Hello,

We supply axis parts to builders of small machining centres and handling machines. We need a flanged linear guide block on a short rail of its own, 200,000 sets a year. Our customers already have beds and tables drilled for size 25, so the set must drop in.

The table side follows ISO 12090-1, flange block 25: 70 mm wide, top face 36 mm above the bed, four M8 threads at 57 x 45 mm, reference edge 23.5 mm from the rail's side. Some builders bolt down from above with M8, others up from below with M6 socket screws. The bed has a seat for a 23 mm wide rail, a shoulder with an R1 corner, and M6 threads every 60 mm.

The block may be 95 mm long, not counting the grease fitting, and weigh 0.65 kg. Keep it 5 mm clear of the bed. The rail has 200 mm of room and must give 80 mm of travel.

Each block must stand 30 kN downward, 10 kN of lift or 5 kN sideways towards the shoulder, one at a time. The mean load is 5 kN, for 5,000 km, at up to 2 m/s and 0 to 60 °C. We want no play, and under 20 N to push it unloaded.

Chips and coolant mist are normal. It is greased with an ordinary gun for DIN 71412 nipples, from whichever end can be reached. A fitter must be able to slide the block off the rail without losing anything, and to change worn end seals without opening the block.

We can pay 20 euros a set. Our maker is a precision machining firm that also moulds small plastic and rubber parts. It has no form grinder, and cannot supply drawn steel section cut shorter than about 100 mm.

Regards,
Purchasing, machine axis components

# The design

**What the load asks of the contact**

A plain slide is the cheap answer, but at a friction coefficient near 0.1 the 5 kN working load costs 500 N of push. It also needs running clearance, and the customer wants no play. It has to roll. Rollers carry more, but they need flat tracks held parallel, and this maker has no form grinder. Balls in round grooves forgive more.

Two rows of balls in pointed grooves would carry load every way, but each preloaded ball then touches four places and slips. I use four rows, two a side, each touching one arc on the rail and one on the block at 45 degrees. Down-load goes through the upper rows, lift through the lower rows, side load through both rows of one side.

Any of these loads falls on two rows. The raceways are eased at their ends, so I count ten fully loaded balls a row: 30,000 / (2 x 10 x cos 45) = 2,120 N a ball. With a 4.763 mm ball in a groove of 2.48 mm radius the contact stress is about 4,200 MPa, the usual static limit for hardened raceways. At equal stress the capacity of a row falls in proportion to ball diameter, so a ball 1/32 inch smaller, 3.969 mm, carries only 25 kN. One 1/32 inch larger, 5.556 mm, fails for room, as shown below.

**Bringing the balls back inside 70 mm**

Each row needs a way back. I drill return bores of 5.1 mm through the block's legs, with a half turn of 4 mm radius at each end. M6 heads under the flange set the limit outside: at 28.5 mm from the middle, a 10 mm head reaches in to 23.5, so the leg is cut back to 23 there. The bores end at 21.7, which leaves 1.3 mm of wall. With a 5.556 mm ball, and bore and turn enlarged in proportion, they would end at 23.4 and break through.

The turns lean apart, each by 14 degrees. If they were level, the bores would lie 3.7 mm above and below the middle, and an M2.5 screw between them would break through. Leaning puts them 5.6 mm away, and the screw fits.

A circuit is two straights of 61 mm and two half turns, 147.1 mm in all. Thirty balls take 142.9 mm; a thirty-first would not go in. That makes 120 balls a block.

**The body**

A plain 70 mm wide prism, less its channel, bores and mounting holes, weighs about 0.61 kg. With 53 g of balls it is over the limit before it has ends. So the body is a T: a flange 14 mm thick, thinned to 10 at the bolt seats, over two narrower legs. The 8 mm threads also let the M6 screws pass from below.

The weakest section under lift is the web over the rail, 10.3 mm thick. At 10 kN each side gives 5 kN x (15.4 + 17.7) mm = 165 N m, or about 160 MPa in bending over the 58 mm length. 20MnCr5, case hardened, has hard raceways over a tough core that yields above 500 MPa, enough even for a threefold peak at the channel's corners.

Drawn section cut to 58 mm is not to be had, so the body is forged, then milled, drilled, tapped, broached, hardened, blackened and ground. The top has three raised lands with strips sunk 0.5 mm between them, so there is less to grind. Over the last 5 mm at each end the raceways ease off by 0.04 mm, about a ball's squeeze under heavy load, so balls take up load gradually.

**The rail**

The section is 22 mm high with a 15 mm waist, so that the lower balls can bear under its head. It is C45, cold drawn, sawn, drilled, induction hardened at the head and ground. The block is 84 mm long, so 80 mm of travel needs 164 mm of rail; I take 180, which is two bolt pitches with 30 mm at each end. Counterbores 9 mm deep sink the screw heads. The foot is chamfered 1 mm for the R1 corner and relieved 0.4 mm deep in the middle.

The screws limit the lift. An M6 of class 10.9 or higher, tightened to 14 N m, clamps about 14 / (0.2 x 0.006) = 11.7 kN, above the 10 kN of a block standing over a single screw. But a torque wrench can leave a quarter less, 8.8 kN, and the rail would then part from the bed.

**Ends at a 20 euro price**

Milling leaning half turns into 400,000 end caps a year would not fit the price. I mould them in acetal. At 2 m/s the balls move at 1 m/s, and turning one takes 0.00044 x 1² / 0.004 = 0.11 N, so turning hardly loads the plastic; knocks and wear remain to be tested. A complete turn would trap its own core, so the cap forms the outer wall and a small pressed-in guide forms the inner walls of two turns. The turns reach 8.05 mm deep; a 10 mm cap leaves just under 2 mm behind them. Spigots of 4.4 mm line each cap up with the bores.

Both ends use the same cap, with an M6 x 0.75 port. The nipple goes in one and a plug in the other, and they can change places. Grease runs through a duct in the cap's inner face, along the back of each guide to its middle, and from there by equal branches to both rows.

**Keeping balls in and dirt out**

Off the rail, nothing but the block itself can hold the balls. An acetal retainer above the rail and a glass-filled nylon one beside each leg leave gaps of about 4.2 mm, against a 4.763 mm ball. They clear the rail by 0.3 mm. A wire would hold the lower rows too, but the nylon angle also carries a TPU seal that closes the gap to the rail's foot. The retainers have 0.6 mm of total end play; the acetal one grows about 0.25 mm by 60 °C.

The end seals are nitrile rubber on a 0.5 mm steel plate. A lip 0.8 mm thick overlaps the rail by 0.3 mm, thin enough to bend and keep drag low, and it is raked outward to scrape. Two M2.5 screws hold each seal and pass on through the cap. Two more, under the seal, hold the cap alone, so the block stays shut when a seal comes off.

**Putting it together**

Measure the body and choose the ball grade: a few microns oversize takes out the play, with no adjuster to buy or set. Lay the turning balls into each cap in grease and press in the guides. Screw on one cap, slide in the retainers, stand the body on end round a mandrel of the rail's section and fill it with balls. Fit the second cap, then the seals, nipple and plug. Push the block from the mandrel onto the rail, whose ends are chamfered to lead the lips on.

**Check against the brief**

- Table and bed interfaces: met, as drawn: 70 x 36 mm, M8 at 57 x 45, edge at (70 - 23) / 2 = 23.5.
- Length: met, 84 mm of 95 over the seals; the plug's head adds 0.3.
- Mass: met, 0.59 kg of 0.65.
- Clearance to the bed: met, 5.5 mm under caps and end seals, where 5 is asked.
- Rail and travel: met, 180 mm of 200, and 96 mm for the 80 asked, with both seals on the rail.
- 30 kN down: to be tested. By the sum above, with ten balls a row, the contact stands right at its limit (the static rating of 36.5 kN counts all twelve), and that relies on raceways of about 58 HRC, which is near the top of what C45 gives, so hardness must be checked. If the test falls short, a body about 5 mm longer adds a ball a row, at about 0.64 kg.
- 10 kN lift: not shown, as the clamp of class 10.9 screws may fall short. The rail needs class 12.9: at 17 N m it clamps 14.2 kN, or 10.6 kN with a quarter lost; the clamp must be measured before release. Class 8.8 screws, at about 10 N m, would not hold it.
- 5 kN sideways: met with class 12.9 screws where two rails carry the table and keep the blocks from rolling. Tipping about the foot's edge then pulls 5 x 18 / 10.5 = 8.6 kN on one screw, below the 10.6 kN. On a single rail, the same force at the table's face would pull twice that, which is too much; the buyer must say whether any table rides on one rail, as it needs a second.
- 5,000 km at 5 kN: to be tested. With an estimated dynamic rating of 26.5 kN, 50 x (26.5 / 5)³ gives about 7,400 km.
- 2 m/s, 0 to 60 °C: to be tested.
- No play, under 20 N push: to be tested. I expect about 1 N from each of the four seals, plus the preload's friction.
- Chips and mist: to be tested. The rail's holes must be capped flush after fitting, and heavy swarf needs bellows.
- Greasing from either end: met where the table leaves room for the gun's coupler; other tables need a grease line led out; even feed to all rows is to be tested.
- Sliding off without loss: met by gaps of 4.2 mm against 4.763 mm balls.
- Changing end seals: met; two screws and the nipple or plug come out. A bottom seal does need a cap off.
- 20 euros: not costed. Moulded ends, one cap for both ends, a forged blank and bought balls and screws serve it, but quotes for 200,000 sets a year must settle it.

The main weak spot is raceway accuracy. Without form grinding, the body's raceways are ground from both ends and the rail's are honed, which will not hold their spacing to microns. Choosing balls per block corrects the average fit, not the differences between rows; the spread that no play and 20 N allow must be worked out before release. The 1.3 mm walls outside the return bores also need care in drilling. The block has no end stops; the machine must provide them.

design.py (build123d, millimetres) builds the pieces and their assembly, and ends with product, the parts list, where each made piece names the folder of its shop programs. Its other words: bodies: what moves as one, the first standing still; joins: how the copies of a body hold; joints: a tree, each at 0 in the pose drawn; order: each copy with the way it comes from, and how far; show: about six seconds of the product at work; stands: false if it is held, hung or bolted down; mounted: what a wall, door or bench holds; comes_out: pulls right out; part_of: the larger machine; carries: the load of its use; yearly: how many are made in a year; spec: the ratings, loads, sizes and flows of such a product.

FILE: design.py
"""Flanged linear guide block, size 25, on a short length of its rail.

Pieces are drawn in the rail's section: x across, y up from the rail's foot, z along the rail.
"""
from math import cos, radians, sin

from build123d import *


# Rail: profile rail 25, for ISO 4762 M6 screws
RAIL_W, RAIL_H, WAIST_W, WAIST_R, FOOT_H, HEAD_LAND = 23, 22, 15, 1.5, 5.5, 2
RAIL_L, RAIL_AHEAD = 180, 45
FOOT_CHAMFER, FOOT_RELIEF_W, FOOT_RELIEF = 1, 8, 0.4  # the foot clears an R1 corner of the bed
RAIL_LEAD_IN, RAIL_LEAD_ANGLE, RAIL_CSK = 0.5, 30, 11.6
RAIL_PITCH, RAIL_HOLE, RAIL_CBORE, RAIL_CBORE_DEPTH = 60, 7, 11, 9

# Ball circuits: two a side, mirrored about the middle of the rail's head
HEAD_Y, ROW_X, ROW_RISE, CONTACT_ANGLE = 18, 11.4, 3.7, 45
BALL, GROOVE_R = 4.763, 2.48
CROWN, CROWN_L = 0.04, 5  # the body's raceways ease off at both ends by a ball's squeeze at the dynamic rating
PASSAGE, BORE_MOUTH = 5.1, 5.5  # return bores and turns
TURN_R, TURN_TILT, TURN_LEAD = 4, 14, 1.5  # the turns lean apart and begin inside the cap
ROW_BALLS, ROW_PITCH, TURN_BALLS, TURN_PITCH = 12, 4.85, 3, 75  # 30 balls a circuit
TURN_X, TURN_RISE = ROW_X + TURN_R * cos(radians(TURN_TILT)), ROW_RISE + TURN_R * sin(radians(TURN_TILT))
BORE_X, BORE_RISE = 2 * TURN_X - ROW_X, 2 * TURN_RISE - ROW_RISE

# Body: flange block 25 of ISO 12090-1, its reference edge on +x
BODY_W, BODY_L, HEIGHT = 70, 58, 36
MOUNT_X, MOUNT_Z, MOUNT_THREAD, MOUNT_CSK = 57, 45, 8, 8.8
MID_LAND_W, STRIP_W, STRIP_DEPTH, TOP_CHAMFER, END_CHAMFER = 12, 16, 0.5, 1.5, 0.3
EDGE_H, EDGE_RELIEF, FLANGE_T, LEG_Y, LEG_X, LEG_ROOT_X = 8, 0.7, 14, 8, 23.8, 27
SEAT_T, SEAT_X, SEAT_Z, SEAT_R = 10, 23, 17, 4.5  # room for M6 heads under the flange
ROOT_R, CORNER_R = 3, 0.5
CHANNEL_W, CHANNEL_TOP, CHANNEL_R, CHANNEL_LAND_W, LEG_CHAMFER = 22.4, 25.2, 1, 23.6, 1.5

# Screws in the body's ends: ISO 7045 M2.5
SCREW, SCREW_HOLE, SCREW_HEAD, SCREW_HEAD_H, SEAL_SCREW_X = 2.5, 2.7, 5, 2.1, 19.8
SEAL_SCREW_L, CAP_SCREW_L, CAP_SCREW_X, CAP_SCREW_Y, CAP_SCREW_HOLE = 16, 10, 10.5, 30.5, 2.9
THREAD_DEPTH, TAP_DRILL, TAP_DRILL_DEPTH = 6.5, 2.05, 8
SPIGOT_SEAT, SPIGOT_SEAT_DEPTH, SPIGOT_H, LEAD_IN = 4.5, 1.5, 1.2, 0.3

# Return cap, with an M6 x 0.75 grease port
DRAFT, PLAY, END_PLAY = 0.6, 0.1, 0.3  # play a side; the retainers' end play also takes their growth to 80 C
CAP_W, CAP_T, CAP_BOTTOM, CAP_TOP, CAP_CHAMFER = 46.6, 10, 5.5, 35, 0.7
PORT_Y, PORT_THREAD, PORT_PITCH = 30, 6, 0.75
SIDE_PORT, SIDE_PORT_Y, SIDE_PORT_Z, SIDE_PORT_DEPTH = 3.6, 31.5, 6, 3.5
TOP_PORT, TOP_PORT_Z, TOP_PORT_DEPTH, PORT_DRAFT = 7.5, 4.5, 0.2, 5
RAIL_GAP, SOCKET_DEPTH = 0.3, 7.5
SCOOP, SCOOP_R = [(2.1, 0), (2, 3.5), (1.4, 4.8), (-1.9, 5.8), (-2.1, 0)], 0.8  # the notch, seen along the contact line
PORT_DEPTH, PORT_BORE, DUCT_W, DUCT_DEPTH, DUCT_Y = 7.5, 3, 1.8, 1.5, 27.2  # grease ways
WELL, WELL_X, TOP_WELL_Y, TOP_WELL_DEPTH = 2, 18, 33, 5.5
CAP_FLOOR, RECESS_R, CORE_HOLE, CORE_HOLE_AT = 4.5, 0.8, 2.4, (20.5, 27.4)
RECESS = [(4.7, 24.2), (8, 24.2), (10, 26), (15.4, 27.2), (15.4, 33.3), (4.7, 33.3)]

# Return guide, retainers and bottom seal
GUIDE_R, GUIDE_L, GUIDE_DUCT, FEED_W, FEED_L = 2.2, 17.6, 1.2, 0.9, 6.4
PEG, PEG_TOP, PEG_GRIP = 2, 6, 0.08
RETAINER_W, RETAINER_T, TAB_W, TAB_T, TAB_L, TIP_R = 20.4, 2.8, 7, 1.3, 3, 0.15
RETAINER_TOP = RAIL_H + RAIL_GAP + RETAINER_T
WINDOW_W, WINDOW_L, WINDOW_R, WINDOW_PITCH = 13, 24, 3, 27
SOLE_IN, SOLE_OUT, SOLE_Y, SOLE_RISE = 13.2, 20.5, 6.7, 1.5  # the lower retainer's flat under the leg
LOWER_PEG_X, LOWER_PEG_Y = 9.9, 10.2
BOTTOM_OUT, BOTTOM_T, BOTTOM_LIP_T, BOTTOM_GRIP = 16.5, 0.8, 0.6, 0.5
KEY, KEY_X, KEY_PITCH, KEY_COUNT = 1.6, 15, 16, 5  # studs of the seal in the sole

# End seal
SEAL_W, SEAL_T, SEAL_CHAMFER, NOTCH_W, LIP_W = 46.4, 2.6, 1.6, 10.6, 2
NOTCH_FLOOR = 1.3  # thick enough for the rubber to fill over the plate
PIP, PIP_H, PIP_X, PIP_Y = 3, 0.4, 15.5, 22.5
LIP_GRIP, LIP_FREE, LIP_ROOT, LIP_TIP = 0.3, 0.9, 1.4, 0.5  # the lip's two faces, measured from the rail
LIP_T, LIP_H, HEEL_Y = 0.8, 2.4, 7
PLATE_T, PLATE_INSET, PLATE_R, PORT_HOLE = 0.5, 0.9, 0.5, 6.4

# Grease nipple with a DIN 71412 cone head, and the plug
NIPPLE_AF, NIPPLE_HEX_H, NIPPLE_BODY, NIPPLE_DOME = 8, 3.2, 7.8, 3
NIPPLE_ELBOW, NIPPLE_REACH, NIPPLE_ANGLE, NIPPLE_TURN = 9.5, 11, 67.5, 16
NIPPLE_HEAD, NIPPLE_NECK, NIPPLE_TIP, NIPPLE_BORE, CHECK_BALL = 6.5, 5.2, 4.8, 2, 2.2
PLUG_HEAD, PLUG_HEAD_H = 8, 2.8
STUD_L, NIPPLE_COLLAR = 7.5, 0.9  # both are tightened onto the seal's bare plate

SIDES = (1, -1)
BELOW, ABOVE = (Align.CENTER, Align.CENTER, Align.MAX), (Align.CENTER, Align.CENTER, Align.MIN)
SEAL_SCREWS = [(s * SEAL_SCREW_X, HEAD_Y) for s in SIDES]
CAP_SCREWS = [(s * CAP_SCREW_X, CAP_SCREW_Y) for s in SIDES]
ROWS = [(s * ROW_X, HEAD_Y + up * ROW_RISE) for s in SIDES for up in SIDES]
BORES = [(s * BORE_X, HEAD_Y + up * BORE_RISE) for s in SIDES for up in SIDES]
TURNS = [Location((s * TURN_X, HEAD_Y + up * TURN_RISE, TURN_LEAD), (0, 0, s * up * TURN_TILT)) for s in SIDES for up in SIDES]
GUIDES = [(s * TURN_X, HEAD_Y) for s in SIDES]
KEYS = [Location((KEY_X, SOLE_Y, (i - KEY_COUNT // 2) * KEY_PITCH), (-90, 0, 0)) for i in range(KEY_COUNT)]
BLIND_PORTS = {"+X": (Location((CAP_W / 2, SIDE_PORT_Y, SIDE_PORT_Z), (0, 90, 0)), SIDE_PORT, SIDE_PORT_DEPTH),
               "-X": (Location((-CAP_W / 2, SIDE_PORT_Y, SIDE_PORT_Z), (0, -90, 0)), SIDE_PORT, SIDE_PORT_DEPTH),
               "+Y": (Location((0, CAP_TOP, TOP_PORT_Z), (-90, 0, 0)), TOP_PORT, TOP_PORT_DEPTH)}


def both_halves(half):
    """The corners of a section that is symmetric about x = 0, from those on its right, going up."""
    return half + [(-x, y) for x, y in reversed(half)]


def groove_centres(way):
    """Each arc touches its balls on the contact line: way is 1 for the rail, -1 for the body."""
    off = way * (GROOVE_R - BALL / 2)
    x, rise = ROW_X + off * cos(radians(CONTACT_ANGLE)), ROW_RISE + off * sin(radians(CONTACT_ANGLE))
    return [(s * x, HEAD_Y + up * rise) for s in SIDES for up in SIDES]


def rail_outline(grow=0, stock=0):
    """The rail without its grooves: grown all round, or with stock on its foot, sides and top."""
    side, waist, foot = RAIL_W / 2 + stock, WAIST_W / 2, FOOT_H - stock
    low, high, top = HEAD_Y - HEAD_LAND / 2 + stock, HEAD_Y + HEAD_LAND / 2 - stock, RAIL_H + stock
    with BuildSketch() as outline:
        Polygon(both_halves([(side, -stock), (side, foot), (waist, foot + side - waist), (waist, low - side + waist),
                             (side, low), (side, high), (side - top + high, top)]), align=None)
        if grow:
            offset(amount=grow, kind=Kind.INTERSECTION)
    return outline.sketch


def rail_section(grow=0, stock=0):
    with BuildSketch() as section:
        add(rail_outline(grow, stock))
        fillet(section.vertices().group_by(lambda v: abs(v.X))[0], WAIST_R - grow)
        with Locations(groove_centres(1)):
            Circle(GROOVE_R - grow - stock, mode=Mode.SUBTRACT)
    return section.sketch


def rail_bar(stock=0):
    with BuildSketch() as section:
        add(rail_section(stock=stock))
        chamfer(section.vertices().group_by(Axis.Y)[0], FOOT_CHAMFER + 2 * stock)
        Rectangle(FOOT_RELIEF_W, 2 * FOOT_RELIEF, mode=Mode.SUBTRACT)
    return section.sketch


def make_rail():
    with BuildPart() as rail:
        extrude(rail_bar(), RAIL_L / 2, both=True)
        for n in (0, -1):  # both ends lead the seals and the balls on
            end = rail.faces().sort_by(Axis.Z)[n]
            chamfer(end.edges(), RAIL_LEAD_IN, angle=90 - RAIL_LEAD_ANGLE, reference=end)
        with Locations(Location((0, RAIL_H, 0), (-90, 0, 0))), GridLocations(0, RAIL_PITCH, 1, RAIL_L // RAIL_PITCH):
            CounterBoreHole(RAIL_HOLE / 2, RAIL_CBORE / 2, RAIL_CBORE_DEPTH)
            Cone(0, RAIL_CSK / 2, RAIL_CSK / 2, align=BELOW, mode=Mode.SUBTRACT)  # no sharp rim meets the seals
        fillet([e for e in rail.edges().filter_by(GeomType.CIRCLE) if abs(e.radius - RAIL_CBORE / 2) < PLAY and e.center().Y < HEAD_Y], CORNER_R)
    return rail.part


def channel(stock=0):
    """The body's room for the rail, with the four raceways."""
    wall = CHANNEL_W / 2
    with BuildSketch() as section:
        Polygon(both_halves([(wall + 2 * LEG_CHAMFER, LEG_Y - LEG_CHAMFER), (wall, LEG_Y + LEG_CHAMFER), (wall, CHANNEL_TOP)]), align=None)
        fillet(section.vertices().group_by(Axis.Y)[-1], CHANNEL_R)
        with Locations((0, HEAD_Y)):
            Rectangle(CHANNEL_LAND_W, 2 * ROW_RISE)
        with Locations(groove_centres(-1)):
            Circle(GROOVE_R - stock)
    return section.sketch


def make_body():
    side, under, flange, edge = BODY_W / 2, BODY_W / 2 - EDGE_RELIEF, HEIGHT - FLANGE_T, HEIGHT - EDGE_H
    with BuildPart() as seat:
        Box(BODY_W - 2 * SEAT_X, 2 * (HEIGHT - SEAT_T), BODY_L - 2 * SEAT_Z)
        fillet(seat.edges().filter_by(Axis.Y), SEAT_R)
        fillet(seat.edges().group_by(Axis.Y)[-1], CORNER_R)
    with BuildPart() as body:
        with BuildSketch() as section:
            Polygon(both_halves([(LEG_X, LEG_Y), (LEG_ROOT_X, flange), (under, flange), (under, edge), (side, edge), (side, HEIGHT)]), align=None)
            chamfer(section.vertices().group_by(Axis.Y)[-1], TOP_CHAMFER)
            fillet([v for v in section.vertices() if abs(v.X) == LEG_ROOT_X], ROOT_R)
            fillet([v for v in section.vertices() if (abs(v.X), v.Y) == (under, edge)], CORNER_R)
            with Locations([(s * (MID_LAND_W + STRIP_W) / 2, HEIGHT) for s in SIDES]):  # sunk strips leave three lands
                Rectangle(STRIP_W, 2 * STRIP_DEPTH, mode=Mode.SUBTRACT)
            add(channel(), mode=Mode.SUBTRACT)
        extrude(amount=BODY_L / 2, both=True)
        chamfer(body.edges().filter_by(Axis.X).group_by(Axis.Y)[-1], END_CHAMFER)
        # Bolt seats under the four corners, and the mounting holes
        with Locations([(i * side, 0, j * BODY_L / 2) for i in SIDES for j in SIDES]):
            add(seat.part, mode=Mode.SUBTRACT)
        with Locations(Location((0, HEIGHT, 0), (-90, 0, 0))), GridLocations(MOUNT_X, MOUNT_Z, 2, 2):
            CounterSinkHole(MOUNT_THREAD / 2, MOUNT_CSK / 2, counter_sink_angle=90)
        # Both ends: crowning, return bores, lead-ins to bores and raceways, spigot seats and tapped holes for a cap
        with Locations(Pos(Z=BODY_L / 2), Rot(Y=180) * Pos(Z=BODY_L / 2)):
            with Locations(groove_centres(-1)):
                Cone(GROOVE_R, GROOVE_R + CROWN, CROWN_L, align=BELOW, mode=Mode.SUBTRACT)
            with Locations(BORES):
                Hole(PASSAGE / 2)
            with Locations(BORES + ROWS):
                Cone(0, BORE_MOUTH / 2, BORE_MOUTH / 2, align=BELOW, mode=Mode.SUBTRACT)
            with Locations(SEAL_SCREWS):
                Hole(SPIGOT_SEAT / 2, SPIGOT_SEAT_DEPTH)
            with Locations(SEAL_SCREWS + CAP_SCREWS):
                CounterBoreHole(TAP_DRILL / 2, SCREW / 2, THREAD_DEPTH, TAP_DRILL_DEPTH)
    return body.part


def end_outline(width, corner, inset=0):
    """The outside of a cap, a seal or its plate."""
    with BuildSketch() as outline:
        with Locations((0, (CAP_TOP + CAP_BOTTOM) / 2)):
            Rectangle(width - 2 * inset, CAP_TOP - CAP_BOTTOM - 2 * inset)
        chamfer(outline.vertices(), corner)
    return outline.sketch


def guide_blank(play=0):
    """A half-round bar on a flat back: the return guide before its grooves, and its seat."""
    r = GUIDE_R + play
    with BuildPart() as blank:
        with BuildSketch(Plane.XZ):
            with Locations((0, TURN_LEAD)):
                Circle(r)
            Rectangle(2 * r, 2 * TURN_LEAD)
        extrude(amount=GUIDE_L, both=True)
        with BuildSketch():
            Rectangle(4 * r, GUIDE_L + 2 * play)
        extrude(amount=PEG_TOP, taper=DRAFT, mode=Mode.INTERSECT)
    return blank.part


def turn_room(mouth):
    """A mouth on the cap's inner face, carried in and round half a turn."""
    with BuildPart() as room:
        extrude(mouth, -TURN_LEAD)
        with BuildSketch():
            add(mouth)
            split(bisect_by=Plane.YZ)
        revolve(axis=Axis((0, 0, 0), (0, -1, 0)), revolution_arc=180)
    return room.part


def scoop_notches():
    """Each scoop is cut back to an edge 0.5 thick; the solid walls beside the notch lift the ball before it gets there."""
    across, up = cos(radians(CONTACT_ANGLE)), sin(radians(CONTACT_ANGLE))
    with BuildPart() as notches:
        with BuildSketch(Plane((ROW_X, HEAD_Y + ROW_RISE), x_dir=(-up, across), z_dir=(across, up))) as notch:
            Polygon(SCOOP, align=None)
            fillet(notch.vertices().sort_by(Axis.Y)[2:], SCOOP_R)
        extrude(amount=-PASSAGE / 2)
        mirror(about=Plane.ZX.offset(HEAD_Y))
        mirror(about=Plane.YZ)
    return notches.part


def cap_hollows():
    """All that is sunk into the cap's inner face."""
    with BuildSketch() as mouth:
        SlotCenterToCenter(2 * TURN_R, PASSAGE)
    with BuildPart() as hollows:
        # The outer walls of the four turns, the guides' seats and the scoops
        with Locations(TURNS):
            add(turn_room(mouth.sketch))
        with Locations(GUIDES):
            add(guide_blank(PLAY))
            Cylinder((PEG - PEG_GRIP) / 2, SOCKET_DEPTH, align=ABOVE)
        add(scoop_notches())
        # Grease duct: down from the port, below the screws to both guides, and up to the side wells
        with BuildSketch():
            with BuildLine():
                Polyline((0, DUCT_Y), (TURN_X, DUCT_Y), (TURN_X, PORT_Y), (WELL_X, PORT_Y))
                offset(amount=DUCT_W / 2)
            make_face()
            mirror(about=Plane.YZ)
            SlotCenterPoint((0, PORT_Y), (0, DUCT_Y), DUCT_W)
        extrude(amount=DUCT_DEPTH)
        # Wells behind the spare ports, and the upper retainer's socket with its lead-in
        with BuildSketch():
            SlotCenterPoint((0, (PORT_Y + TOP_WELL_Y) / 2), (0, TOP_WELL_Y), DUCT_W - 2 * PLAY)
        extrude(amount=TOP_WELL_DEPTH, taper=DRAFT)
        with BuildSketch():
            with Locations([(s * WELL_X, (PORT_Y + SIDE_PORT_Y) / 2) for s in SIDES]):
                SlotCenterToCenter(SIDE_PORT_Y - PORT_Y, WELL, rotation=90)
            with Locations((0, RETAINER_TOP - TAB_T / 2)):
                Rectangle(TAB_W + 2 * PLAY, TAB_T + 2 * PLAY)
        extrude(amount=SOCKET_DEPTH, taper=DRAFT)
        with BuildSketch(), Locations((0, RETAINER_TOP - TAB_T / 2)):
            Rectangle(TAB_W + 2 * (PLAY + LEAD_IN), TAB_T + 2 * (PLAY + LEAD_IN))
        extrude(amount=2 * LEAD_IN, taper=45)
        # The lower retainers' peg holes, and slots that close in on their soles and on the bottom seals
        with Locations([(s * LOWER_PEG_X, LOWER_PEG_Y) for s in SIDES]):
            Cylinder((PEG + PLAY) / 2, SOCKET_DEPTH, align=ABOVE)
        with BuildSketch():
            with Locations((0, (SOLE_Y + LEG_Y) / 2)):
                Rectangle(2 * SOLE_OUT + 3 * PLAY, LEG_Y - SOLE_Y + 3 * PLAY)
            with Locations((0, CAP_BOTTOM)):
                Rectangle(2 * (BOTTOM_OUT + PLAY), 2 * (SOLE_Y - CAP_BOTTOM))
        extrude(amount=CAP_T, taper=DRAFT)
    return hollows.part


def blind_port(place, d, depth):
    """A spare grease port in a side or the top of the cap; it is pierced only when it is used."""
    with BuildPart() as port:
        with BuildSketch(Plane(place)):
            Circle(d / 2)
        extrude(amount=-depth, taper=PORT_DRAFT)
    return port.part


def make_return_cap():
    with BuildPart() as cap:
        extrude(end_outline(CAP_W, CAP_CHAMFER), CAP_T, taper=DRAFT)
        with BuildSketch(Plane.XY.offset(CAP_T)):  # the draft closes the room round the rail to its gap at the inner face
            add(rail_section(RAIL_GAP + PLAY))
        extrude(amount=-CAP_T, taper=DRAFT, mode=Mode.SUBTRACT)
        add(cap_hollows(), mode=Mode.SUBTRACT)
        with Locations(SEAL_SCREWS):
            Cylinder((SPIGOT_SEAT - PLAY) / 2, SPIGOT_H, align=BELOW)
        chamfer(cap.edges().group_by(Axis.Z)[0], LEAD_IN)
        # Recesses behind the seal keep the walls even and take the heads of the cap screws
        with BuildSketch(Plane.XY.offset(CAP_T)) as recesses:
            Polygon(RECESS, align=None)
            fillet(recesses.vertices(), RECESS_R)
            with Locations(CORE_HOLE_AT):
                Circle(CORE_HOLE / 2)
            mirror(about=Plane.YZ)
        extrude(amount=CAP_FLOOR - CAP_T, taper=DRAFT, mode=Mode.SUBTRACT)
        with BuildSketch(Plane.XY.offset(CAP_T)):
            with Locations(SEAL_SCREWS):
                Circle(SCREW_HOLE / 2 + PLAY)
            with Locations(CAP_SCREWS):
                Circle(CAP_SCREW_HOLE / 2 + PLAY)
        extrude(amount=-CAP_T - SPIGOT_H, taper=DRAFT, mode=Mode.SUBTRACT)
        with Locations((0, PORT_Y, CAP_T)):
            CounterBoreHole(PORT_BORE / 2, PORT_THREAD / 2, PORT_DEPTH)
        add([blind_port(*port) for port in BLIND_PORTS.values()], mode=Mode.SUBTRACT)
    return cap.part


def guide_ducts():
    """Grease runs down the guide's back to its middle, crosses, and divides there: both rows have the same way to go."""
    with BuildPart() as ducts:
        with BuildSketch():
            Rectangle(GUIDE_DUCT, GUIDE_L)
            Rectangle(GUIDE_R, GUIDE_DUCT, align=(Align.MAX, Align.CENTER))
            with Locations((FEED_W / 2 - GUIDE_R, 0)):
                Rectangle(FEED_W, FEED_L)
        extrude(amount=GUIDE_DUCT)
    return ducts.part


def make_return_guide():
    with BuildSketch() as mouths, GridLocations(2 * TURN_R, 0, 2, 1):
        Circle(PASSAGE / 2)
    with BuildPart() as guide:
        add(guide_blank())
        # The inner walls of two turns
        with Locations([Location((0, up * TURN_RISE, TURN_LEAD), (0, 0, up * TURN_TILT)) for up in SIDES]):
            add(turn_room(mouths.sketch), mode=Mode.SUBTRACT)
        # The peg is pressed into the cap; the body's end then shuts the guide in
        Cylinder(PEG / 2, PEG_TOP, align=ABOVE)
        chamfer(guide.edges().sort_by(Axis.Z)[-1], LEAD_IN)
        add(guide_ducts(), mode=Mode.SUBTRACT)
    return guide.part


def make_upper_retainer():
    with BuildPart() as retainer:
        with BuildSketch():
            with Locations((0, RETAINER_TOP - RETAINER_T / 2)):
                Rectangle(RETAINER_W, RETAINER_T)
            with Locations(ROWS):  # hollow edges keep the upper rows in, off the rail
                Circle(PASSAGE / 2, mode=Mode.SUBTRACT)
        extrude(amount=BODY_L / 2 - END_PLAY, both=True)
        with Locations((0, RETAINER_TOP - TAB_T / 2)):
            Box(TAB_W, TAB_T, BODY_L + 2 * TAB_L)
        with BuildSketch(Plane.XZ), GridLocations(0, WINDOW_PITCH, 1, 2):
            RectangleRounded(WINDOW_W, WINDOW_L, WINDOW_R)
        extrude(amount=-HEIGHT, mode=Mode.SUBTRACT)
    return retainer.part


def make_lower_retainer():
    """An angle that lies against the leg: its upright keeps the lower row in, off the rail, and its sole carries the bottom seal."""
    back, waist, row = CHANNEL_W / 2 - PLAY, WAIST_W / 2, HEAD_Y - ROW_RISE
    with BuildPart() as retainer:
        with BuildSketch() as section:
            Polygon((SOLE_IN, SOLE_Y), (SOLE_OUT, SOLE_Y), (SOLE_OUT, LEG_Y), (back + LEG_CHAMFER, LEG_Y), (back, LEG_Y + LEG_CHAMFER),
                    (back, row), (waist, row), (waist, SOLE_Y + SOLE_RISE), align=None)
            add(rail_section(RAIL_GAP), mode=Mode.SUBTRACT)
            with Locations((ROW_X, row)):
                Circle(PASSAGE / 2, mode=Mode.SUBTRACT)
            fillet(section.vertices().sort_by(Axis.Y)[-1], TIP_R)
        extrude(amount=BODY_L / 2 - END_PLAY, both=True)
        # The sole runs on through both caps, and a peg at each end holds the upright
        with Locations(((SOLE_IN + SOLE_OUT) / 2, (SOLE_Y + LEG_Y) / 2)):
            Box(SOLE_OUT - SOLE_IN, LEG_Y - SOLE_Y, BODY_L + 2 * (CAP_T - END_PLAY))
        with Locations((LOWER_PEG_X, LOWER_PEG_Y)):
            Cylinder(PEG / 2, BODY_L + 2 * TAB_L)
        chamfer([e for f in retainer.faces().filter_by(Axis.Z) if abs(f.center().Z) > BODY_L / 2 for e in f.edges()], LEAD_IN)
        with Locations(KEYS):
            Hole(KEY / 2, LEG_Y)
    return retainer.part


def make_bottom_seal():
    """Moulded onto the sole and keyed through it. The lip lies on the flank of the rail's foot; its ends press on the end seals."""
    under, tip = SOLE_Y - BOTTOM_T, SOLE_Y - BOTTOM_LIP_T
    reach = RAIL_W / 2 + FOOT_H - tip - BOTTOM_GRIP
    with BuildPart() as seal:
        with BuildSketch():
            Polygon((reach, SOLE_Y), (reach, tip), (SOLE_IN, under), (BOTTOM_OUT, under), (BOTTOM_OUT, SOLE_Y), align=None)
        extrude(amount=BODY_L / 2 + CAP_T + PLAY, both=True)
        with Locations(KEYS):
            Cylinder(KEY / 2, LEG_Y - SOLE_Y, align=ABOVE)
    return seal.part


def plate_outline(radius=PLATE_R):
    with BuildSketch() as outline:
        add(end_outline(SEAL_W, SEAL_CHAMFER, PLATE_INSET))
        add(rail_outline(LIP_W), mode=Mode.SUBTRACT)
        if radius:
            fillet(outline.vertices(), radius)
    return outline.sketch


def make_seal_plate():
    with BuildPart() as plate:
        extrude(plate_outline(), PLATE_T)
        with Locations(SEAL_SCREWS):
            Hole(SCREW_HOLE / 2)
        with Locations((0, PORT_Y)):
            Hole(PORT_HOLE / 2)
    return plate.part


def lip_face(z, root, tip):
    """A funnel round the rail, from the lip's root at z to its tip."""
    with BuildPart() as funnel:
        for height, grow in ((z, root), (LIP_H, tip)):
            with BuildSketch(Plane.XY.offset(height)):
                add(rail_section(grow))
        loft(ruled=True)
    return funnel.part


def lip_relief():
    """Room behind the lip, so that it bends on the rail. A heel on each flank shuts it from below."""
    with BuildPart() as relief:
        add(lip_face(0, LIP_FREE, -LIP_GRIP))
        with BuildSketch():
            Rectangle(SEAL_W, 2 * HEEL_Y)
            add(rail_section(), mode=Mode.SUBTRACT)
        extrude(amount=LIP_H, mode=Mode.SUBTRACT)
    return relief.part


def make_end_seal():
    with BuildPart() as recess:
        extrude(Pos(Z=LIP_T) * rail_outline(LIP_W), SEAL_T)
        add(lip_face(LIP_T, LIP_ROOT, LIP_TIP), mode=Mode.SUBTRACT)
    with BuildPart() as seal:
        extrude(end_outline(SEAL_W, SEAL_CHAMFER), SEAL_T)
        # The lip is raked outward in a recess all round the rail, and ends in a scraping edge
        add([recess.part, lip_relief()], mode=Mode.SUBTRACT)
        with BuildSketch(Plane.XY.offset(NOTCH_FLOOR)):  # notch for the nipple or the plug
            SlotCenterPoint((0, CAP_TOP), (0, PORT_Y), NOTCH_W)
        extrude(amount=SEAL_T, mode=Mode.SUBTRACT)
        with Locations([(s * PIP_X, PIP_Y, SEAL_T) for s in SIDES]):
            Cylinder(PIP / 2, PIP_H, align=ABOVE)
        with BuildSketch(Plane.XY.offset(PLATE_T)):  # screws, nipple and plug bear on the plate
            with Locations(SEAL_SCREWS):
                Circle(SCREW_HEAD / 2 + PLAY)
            with Locations((0, PORT_Y)):
                Circle(PLUG_HEAD / 2 + 2 * PLAY)
        extrude(amount=SEAL_T, mode=Mode.SUBTRACT)
        extrude(plate_outline(), PLATE_T, mode=Mode.SUBTRACT)
    return seal.part


def pan_head_screw(d, length, head, height):
    with BuildPart() as screw:
        Cylinder(head / 2, height, align=ABOVE)
        fillet(screw.edges().sort_by(Axis.Z)[-1], 0.6 * height)
        Cylinder(d / 2, length, align=BELOW)
        with BuildSketch(Plane.XY.offset(height)), PolarLocations(0, 2, angular_range=180):  # cross recess
            Rectangle(head / 2, head / 8)
        extrude(amount=-height / 2, mode=Mode.SUBTRACT)
    return screw.part


def make_seal_screw():
    return pan_head_screw(SCREW, SEAL_SCREW_L, SCREW_HEAD, SCREW_HEAD_H)


def make_cap_screw():
    return pan_head_screw(SCREW, CAP_SCREW_L, SCREW_HEAD, SCREW_HEAD_H)


def make_port_plug():
    return pan_head_screw(PORT_THREAD, STUD_L, PLUG_HEAD, PLUG_HEAD_H)


def make_grease_nipple():
    head = Plane(Location((0, 0, NIPPLE_ELBOW), (0, NIPPLE_ANGLE, 0)))
    full, neck, tip = NIPPLE_HEAD / 2, NIPPLE_NECK / 2, NIPPLE_REACH
    with BuildPart() as nipple:
        with BuildSketch(Plane.XY.offset(NIPPLE_COLLAR)):
            RegularPolygon(NIPPLE_AF / 2, 6, major_radius=False, rotation=30)
        extrude(amount=NIPPLE_HEX_H)
        Cylinder(PORT_THREAD / 2, STUD_L, align=BELOW)
        Cylinder(NIPPLE_BODY / 2, NIPPLE_ELBOW + NIPPLE_DOME, align=ABOVE)
        fillet(nipple.edges().sort_by(Axis.Z)[-1], NIPPLE_DOME)
        with BuildSketch(Plane(head.origin, head.x_dir, -head.y_dir)):
            Polygon((0, 0), (full, 0), (full, tip - 6), (neck, tip - 5.2), (neck, tip - 4.5),
                    (full, tip - 3.3), (full, tip - 2.6), (NIPPLE_TIP / 2, tip), (0, tip), align=None)
        revolve(axis=Axis(head.origin, head.z_dir))
        with Locations((0, 0, NIPPLE_ELBOW)):
            Cylinder(CHECK_BALL / 2, NIPPLE_ELBOW + STUD_L, align=BELOW, mode=Mode.SUBTRACT)
        with Locations(head):
            Cylinder(NIPPLE_BORE / 2, tip, align=ABOVE, mode=Mode.SUBTRACT)
            with Locations((0, 0, tip - CHECK_BALL / 2)):  # the check ball on its seat
                Sphere(CHECK_BALL / 2)
    return nipple.part


def make_ball():
    with BuildPart() as ball:
        Sphere(BALL / 2)
    return ball.part


if __name__ == "__main__":
    rail, body, cap, guide, retainer = make_rail(), make_body(), make_return_cap(), make_return_guide(), make_upper_retainer()
    lower_retainer, bottom_seal, plate, end_seal = make_lower_retainer(), make_bottom_seal(), make_seal_plate(), make_end_seal()
    seal_screw, cap_screw, plug, nipple, ball = make_seal_screw(), make_cap_screw(), make_port_plug(), make_grease_nipple(), make_ball()

    block = Rot(X=90)  # the rail runs along y
    halves = [block, Rot(Z=180) * block]
    ends = near, far = [half * Pos(Z=BODY_L / 2) for half in halves]
    port = Pos(0, PORT_Y, CAP_T + PLATE_T)
    in_turn = [Rot(Y=(i - TURN_BALLS // 2) * TURN_PITCH) * Pos(Z=TURN_R) for i in range(TURN_BALLS)]
    in_row = [Pos(Z=(i - (ROW_BALLS - 1) / 2) * ROW_PITCH) for i in range(ROW_BALLS)]

    assembly = Compound(children=[
        block * Pos(Z=RAIL_AHEAD) * rail,  # Rail-1
        block * body,  # Body-1
        *[end * cap for end in ends],  # Return cap
        *[end * Pos(x, y) * Rot(Z=180 * i) * guide for end in ends for i, (x, y) in enumerate(GUIDES)],  # Return guide
        block * retainer,  # Upper retainer-1
        *[half * lower_retainer for half in halves],  # Lower retainer
        *[half * bottom_seal for half in halves],  # Bottom seal
        *[end * Pos(Z=CAP_T) * plate for end in ends],  # Seal plate
        *[end * Pos(Z=CAP_T) * end_seal for end in ends],  # End seal
        *[end * Pos(x, y, CAP_FLOOR) * cap_screw for end in ends for x, y in CAP_SCREWS],  # Cap screw
        *[end * Pos(x, y, CAP_T + PLATE_T) * seal_screw for end in ends for x, y in SEAL_SCREWS],  # Seal screw
        near * port * Rot(Z=NIPPLE_TURN) * nipple,  # Grease nipple-1
        far * port * plug,  # Port plug-1
        *[end * turn * place * ball for end in ends for place in in_turn for turn in TURNS],  # Ball
        *[block * Pos(x, y) * place * ball for place in in_row for x, y in ROWS + BORES],  # Ball
    ])

NEAR, FAR, DOWN = [0, -1, 0], [0, 1, 0], [0, 0, -1]
CAP_BALLS, LANES = len(TURNS) * TURN_BALLS, len(ROWS + BORES)
ALL_BALLS = 2 * CAP_BALLS + LANES * ROW_BALLS
STROKE = RAIL_L - BODY_L - 2 * (CAP_T + SEAL_T + PIP_H)  # with both seals on the rail
STUD = [{"male": True, "d": PORT_THREAD, "pitch": PORT_PITCH, "from": [0, 0, 0], "to": [0, 0, -STUD_L]}]
PORT = [{"male": False, "d": PORT_THREAD, "pitch": PORT_PITCH, "from": [0, PORT_Y, CAP_T], "to": [0, PORT_Y, CAP_T - PORT_DEPTH]}]


def copies(piece, count, after=0):
    return [f"{piece}-{after + n + 1}" for n in range(count)]


def fit_cap(n, outward, inward):
    """The turning balls are laid into a cap in grease and the guides are pressed in over them; then it is screwed to the body."""
    balls = [{"put": copies("Ball", len(TURNS), n * CAP_BALLS + i * len(TURNS)), "from": inward, "travel": 15} for i in (1, 0, 2)]
    guides = {"put": copies("Return guide", 2, 2 * n), "from": inward, "travel": 15}
    return [{"group": f"cap {n + 1}", "steps": [{"put": copies("Return cap", 1, n)}, *balls, guides]},
            {"put": [f"@cap {n + 1}"], "from": outward, "travel": 15},
            {"put": copies("Cap screw", 2, 2 * n), "from": outward, "travel": 20}]


def fit_bonded(carrier, seal, n, side, way, travel):
    steps = [{"put": copies(carrier, 1, n)}, {"put": copies(seal, 1, n), "from": side, "travel": 10}]
    return [{"group": f"{seal.lower()} {n + 1}", "steps": steps}, {"put": [f"@{seal.lower()} {n + 1}"], "from": way, "travel": travel}]


def fit_seal(n, outward):
    return [*fit_bonded("Seal plate", "End seal", n, outward, outward, 10),
            {"put": copies("Seal screw", 2, 2 * n), "from": outward, "travel": 20}]


product = {
    "name": "Flanged linear guide block, size 25",
    "yearly": 200000,
    "part_of": "machine tool axis",
    "pieces": {
        "Rail": {"folder": "rail", "material": "steel C45", "finish": "ground steel"},
        # The lands, the reference edge and the raceways are ground bright after blackening; one finish is named
        "Body": {"folder": "body", "material": "case-hardening steel 20MnCr5", "finish": "#686b73 blackened steel"},
        "Return cap": {"folder": "return_cap", "material": "acetal (POM)", "finish": "#35987f plastic", "threads": PORT},
        "Return guide": {"folder": "return_guide", "material": "acetal (POM)", "finish": "white plastic"},
        "Upper retainer": {"folder": "upper_retainer", "material": "acetal (POM)", "finish": "black plastic"},
        "Lower retainer": {"folder": "lower_retainer", "material": "PA6-GF30", "finish": "black plastic"},
        "Bottom seal": {"folder": "bottom_seal", "material": "TPU", "finish": "black rubber"},
        "Seal plate": {"folder": "seal_plate", "material": "steel DC01", "finish": "phosphated steel"},
        "End seal": {"folder": "end_seal", "material": "rubber NBR", "finish": "#a53a2a rubber"},
        # Screws, nipple and plug are bought with a locking and sealing patch on the thread
        "Cap screw": {"bought": f"ISO7045 M{SCREW}x{CAP_SCREW_L}", "finish": "blackened steel"},
        "Seal screw": {"bought": f"ISO7045 M{SCREW}x{SEAL_SCREW_L}", "finish": "blackened steel"},
        "Grease nipple": {"bought": "grease nipple M6 x 0.75, 67.5 degrees, with check ball", "material": "brass", "finish": "nickel",
                          "grams": 7, "threads": STUD},
        "Port plug": {"bought": "screw plug M6 x 0.75, pan head", "material": "steel", "finish": "nickel", "grams": 2, "threads": STUD},
        "Ball": {"bought": f"BALL {BALL}"},  # graded a few microns oversize for the preload, and drawn just touching
    },
    "bodies": {"rail": ["Rail-1"],
               "block": ["Body-1", "Upper retainer-1", "Grease nipple-1", "Port plug-1", *copies("Ball", ALL_BALLS),
                         *[c for piece in ("Return cap", "Lower retainer", "Bottom seal", "Seal plate", "End seal") for c in copies(piece, 2)],
                         *[c for piece in ("Return guide", "Cap screw", "Seal screw") for c in copies(piece, 4)]]},
    "joins": [*[[f"End seal-{n}", f"Seal plate-{n}", "overmould"] for n in (1, 2)],
              *[[f"Bottom seal-{n}", f"Lower retainer-{n}", "overmould"] for n in (1, 2)],
              *[[f"Return guide-{n + 1}", f"Return cap-{n // 2 + 1}", "press"] for n in range(4)]],
    # The block has no stops and runs right off either end; the range ends just after its middle has left the rail
    "joints": [{"name": "travel", "type": "slide", "on": "rail", "moves": "block", "at": [0, 0, HEAD_Y], "axis": NEAR,
                "range": [RAIL_AHEAD - STROKE, RAIL_AHEAD + STROKE], "comes_out": True}],
    "order": [
        {"put": ["Rail-1"]},
        # The block is filled on end, round the shop's mandrel of the rail's section, which the rail then pushes out
        {"group": "block", "steps": [
            {"put": ["Body-1"]},
            *fit_cap(1, FAR, NEAR),
            {"put": ["Upper retainer-1"], "from": NEAR, "travel": 85},
            *[step for n in (0, 1) for step in fit_bonded("Lower retainer", "Bottom seal", n, DOWN, NEAR, 85)],
            *[{"put": copies("Ball", LANES, done), "from": NEAR, "travel": 75} for done in range(2 * CAP_BALLS, ALL_BALLS, LANES)],
            *fit_cap(0, NEAR, FAR),
            *fit_seal(0, NEAR),
            *fit_seal(1, FAR),
            {"put": ["Grease nipple-1"], "from": NEAR, "travel": 12},
            {"put": ["Port plug-1"], "from": FAR, "travel": 12}]},
        {"put": ["@block"], "from": FAR, "travel": 105}],
    "show": [{"move": {"travel": at}, "seconds": 1.5} for at in (RAIL_AHEAD + STROKE / 2, RAIL_AHEAD - STROKE / 2, RAIL_AHEAD + STROKE / 2, 0)],
    "stands": False,
    "mounted": ["Rail-1"],  # by the machine's M6 screws; the fitter then caps the holes flush, so that no dirt passes under the seals
    "carries": [{"on": ["Body-1"], "newtons": 26480}],  # the dynamic rating
    "spec": {"size": [BODY_W, RAIL_L, HEIGHT],
             "grams": 1170,  # the block 590, the rail 3.2 a millimetre
             "mates": [["Body-1", "flange block 25 top"], ["Body-1", "flange block 25"], ["Rail-1", "rail 25"], ["Rail-1", "rail 25 foot"]],
             "loads": [{"on": "Body-1", "newtons": 36490, "way": way, "at": [0, 0, z]}  # the static rating: down, up and sideways
                       for way, z in (([0, 0, -1], HEIGHT), ([0, 0, 1], HEIGHT), ([1, 0, 0], HEAD_Y))],
             "flows": [{"of": "grease", "bar": 5, "bore": 1, "in": [0, -BODY_L / 2 - CAP_T - NIPPLE_ELBOW, PORT_Y],
                        "out": [s * (TURN_X - GUIDE_R + FEED_W / 2), -(BODY_L + GUIDE_DUCT) / 2, HEAD_Y + up * FEED_L / 3]}
                       for s in SIDES for up in SIDES]},
}
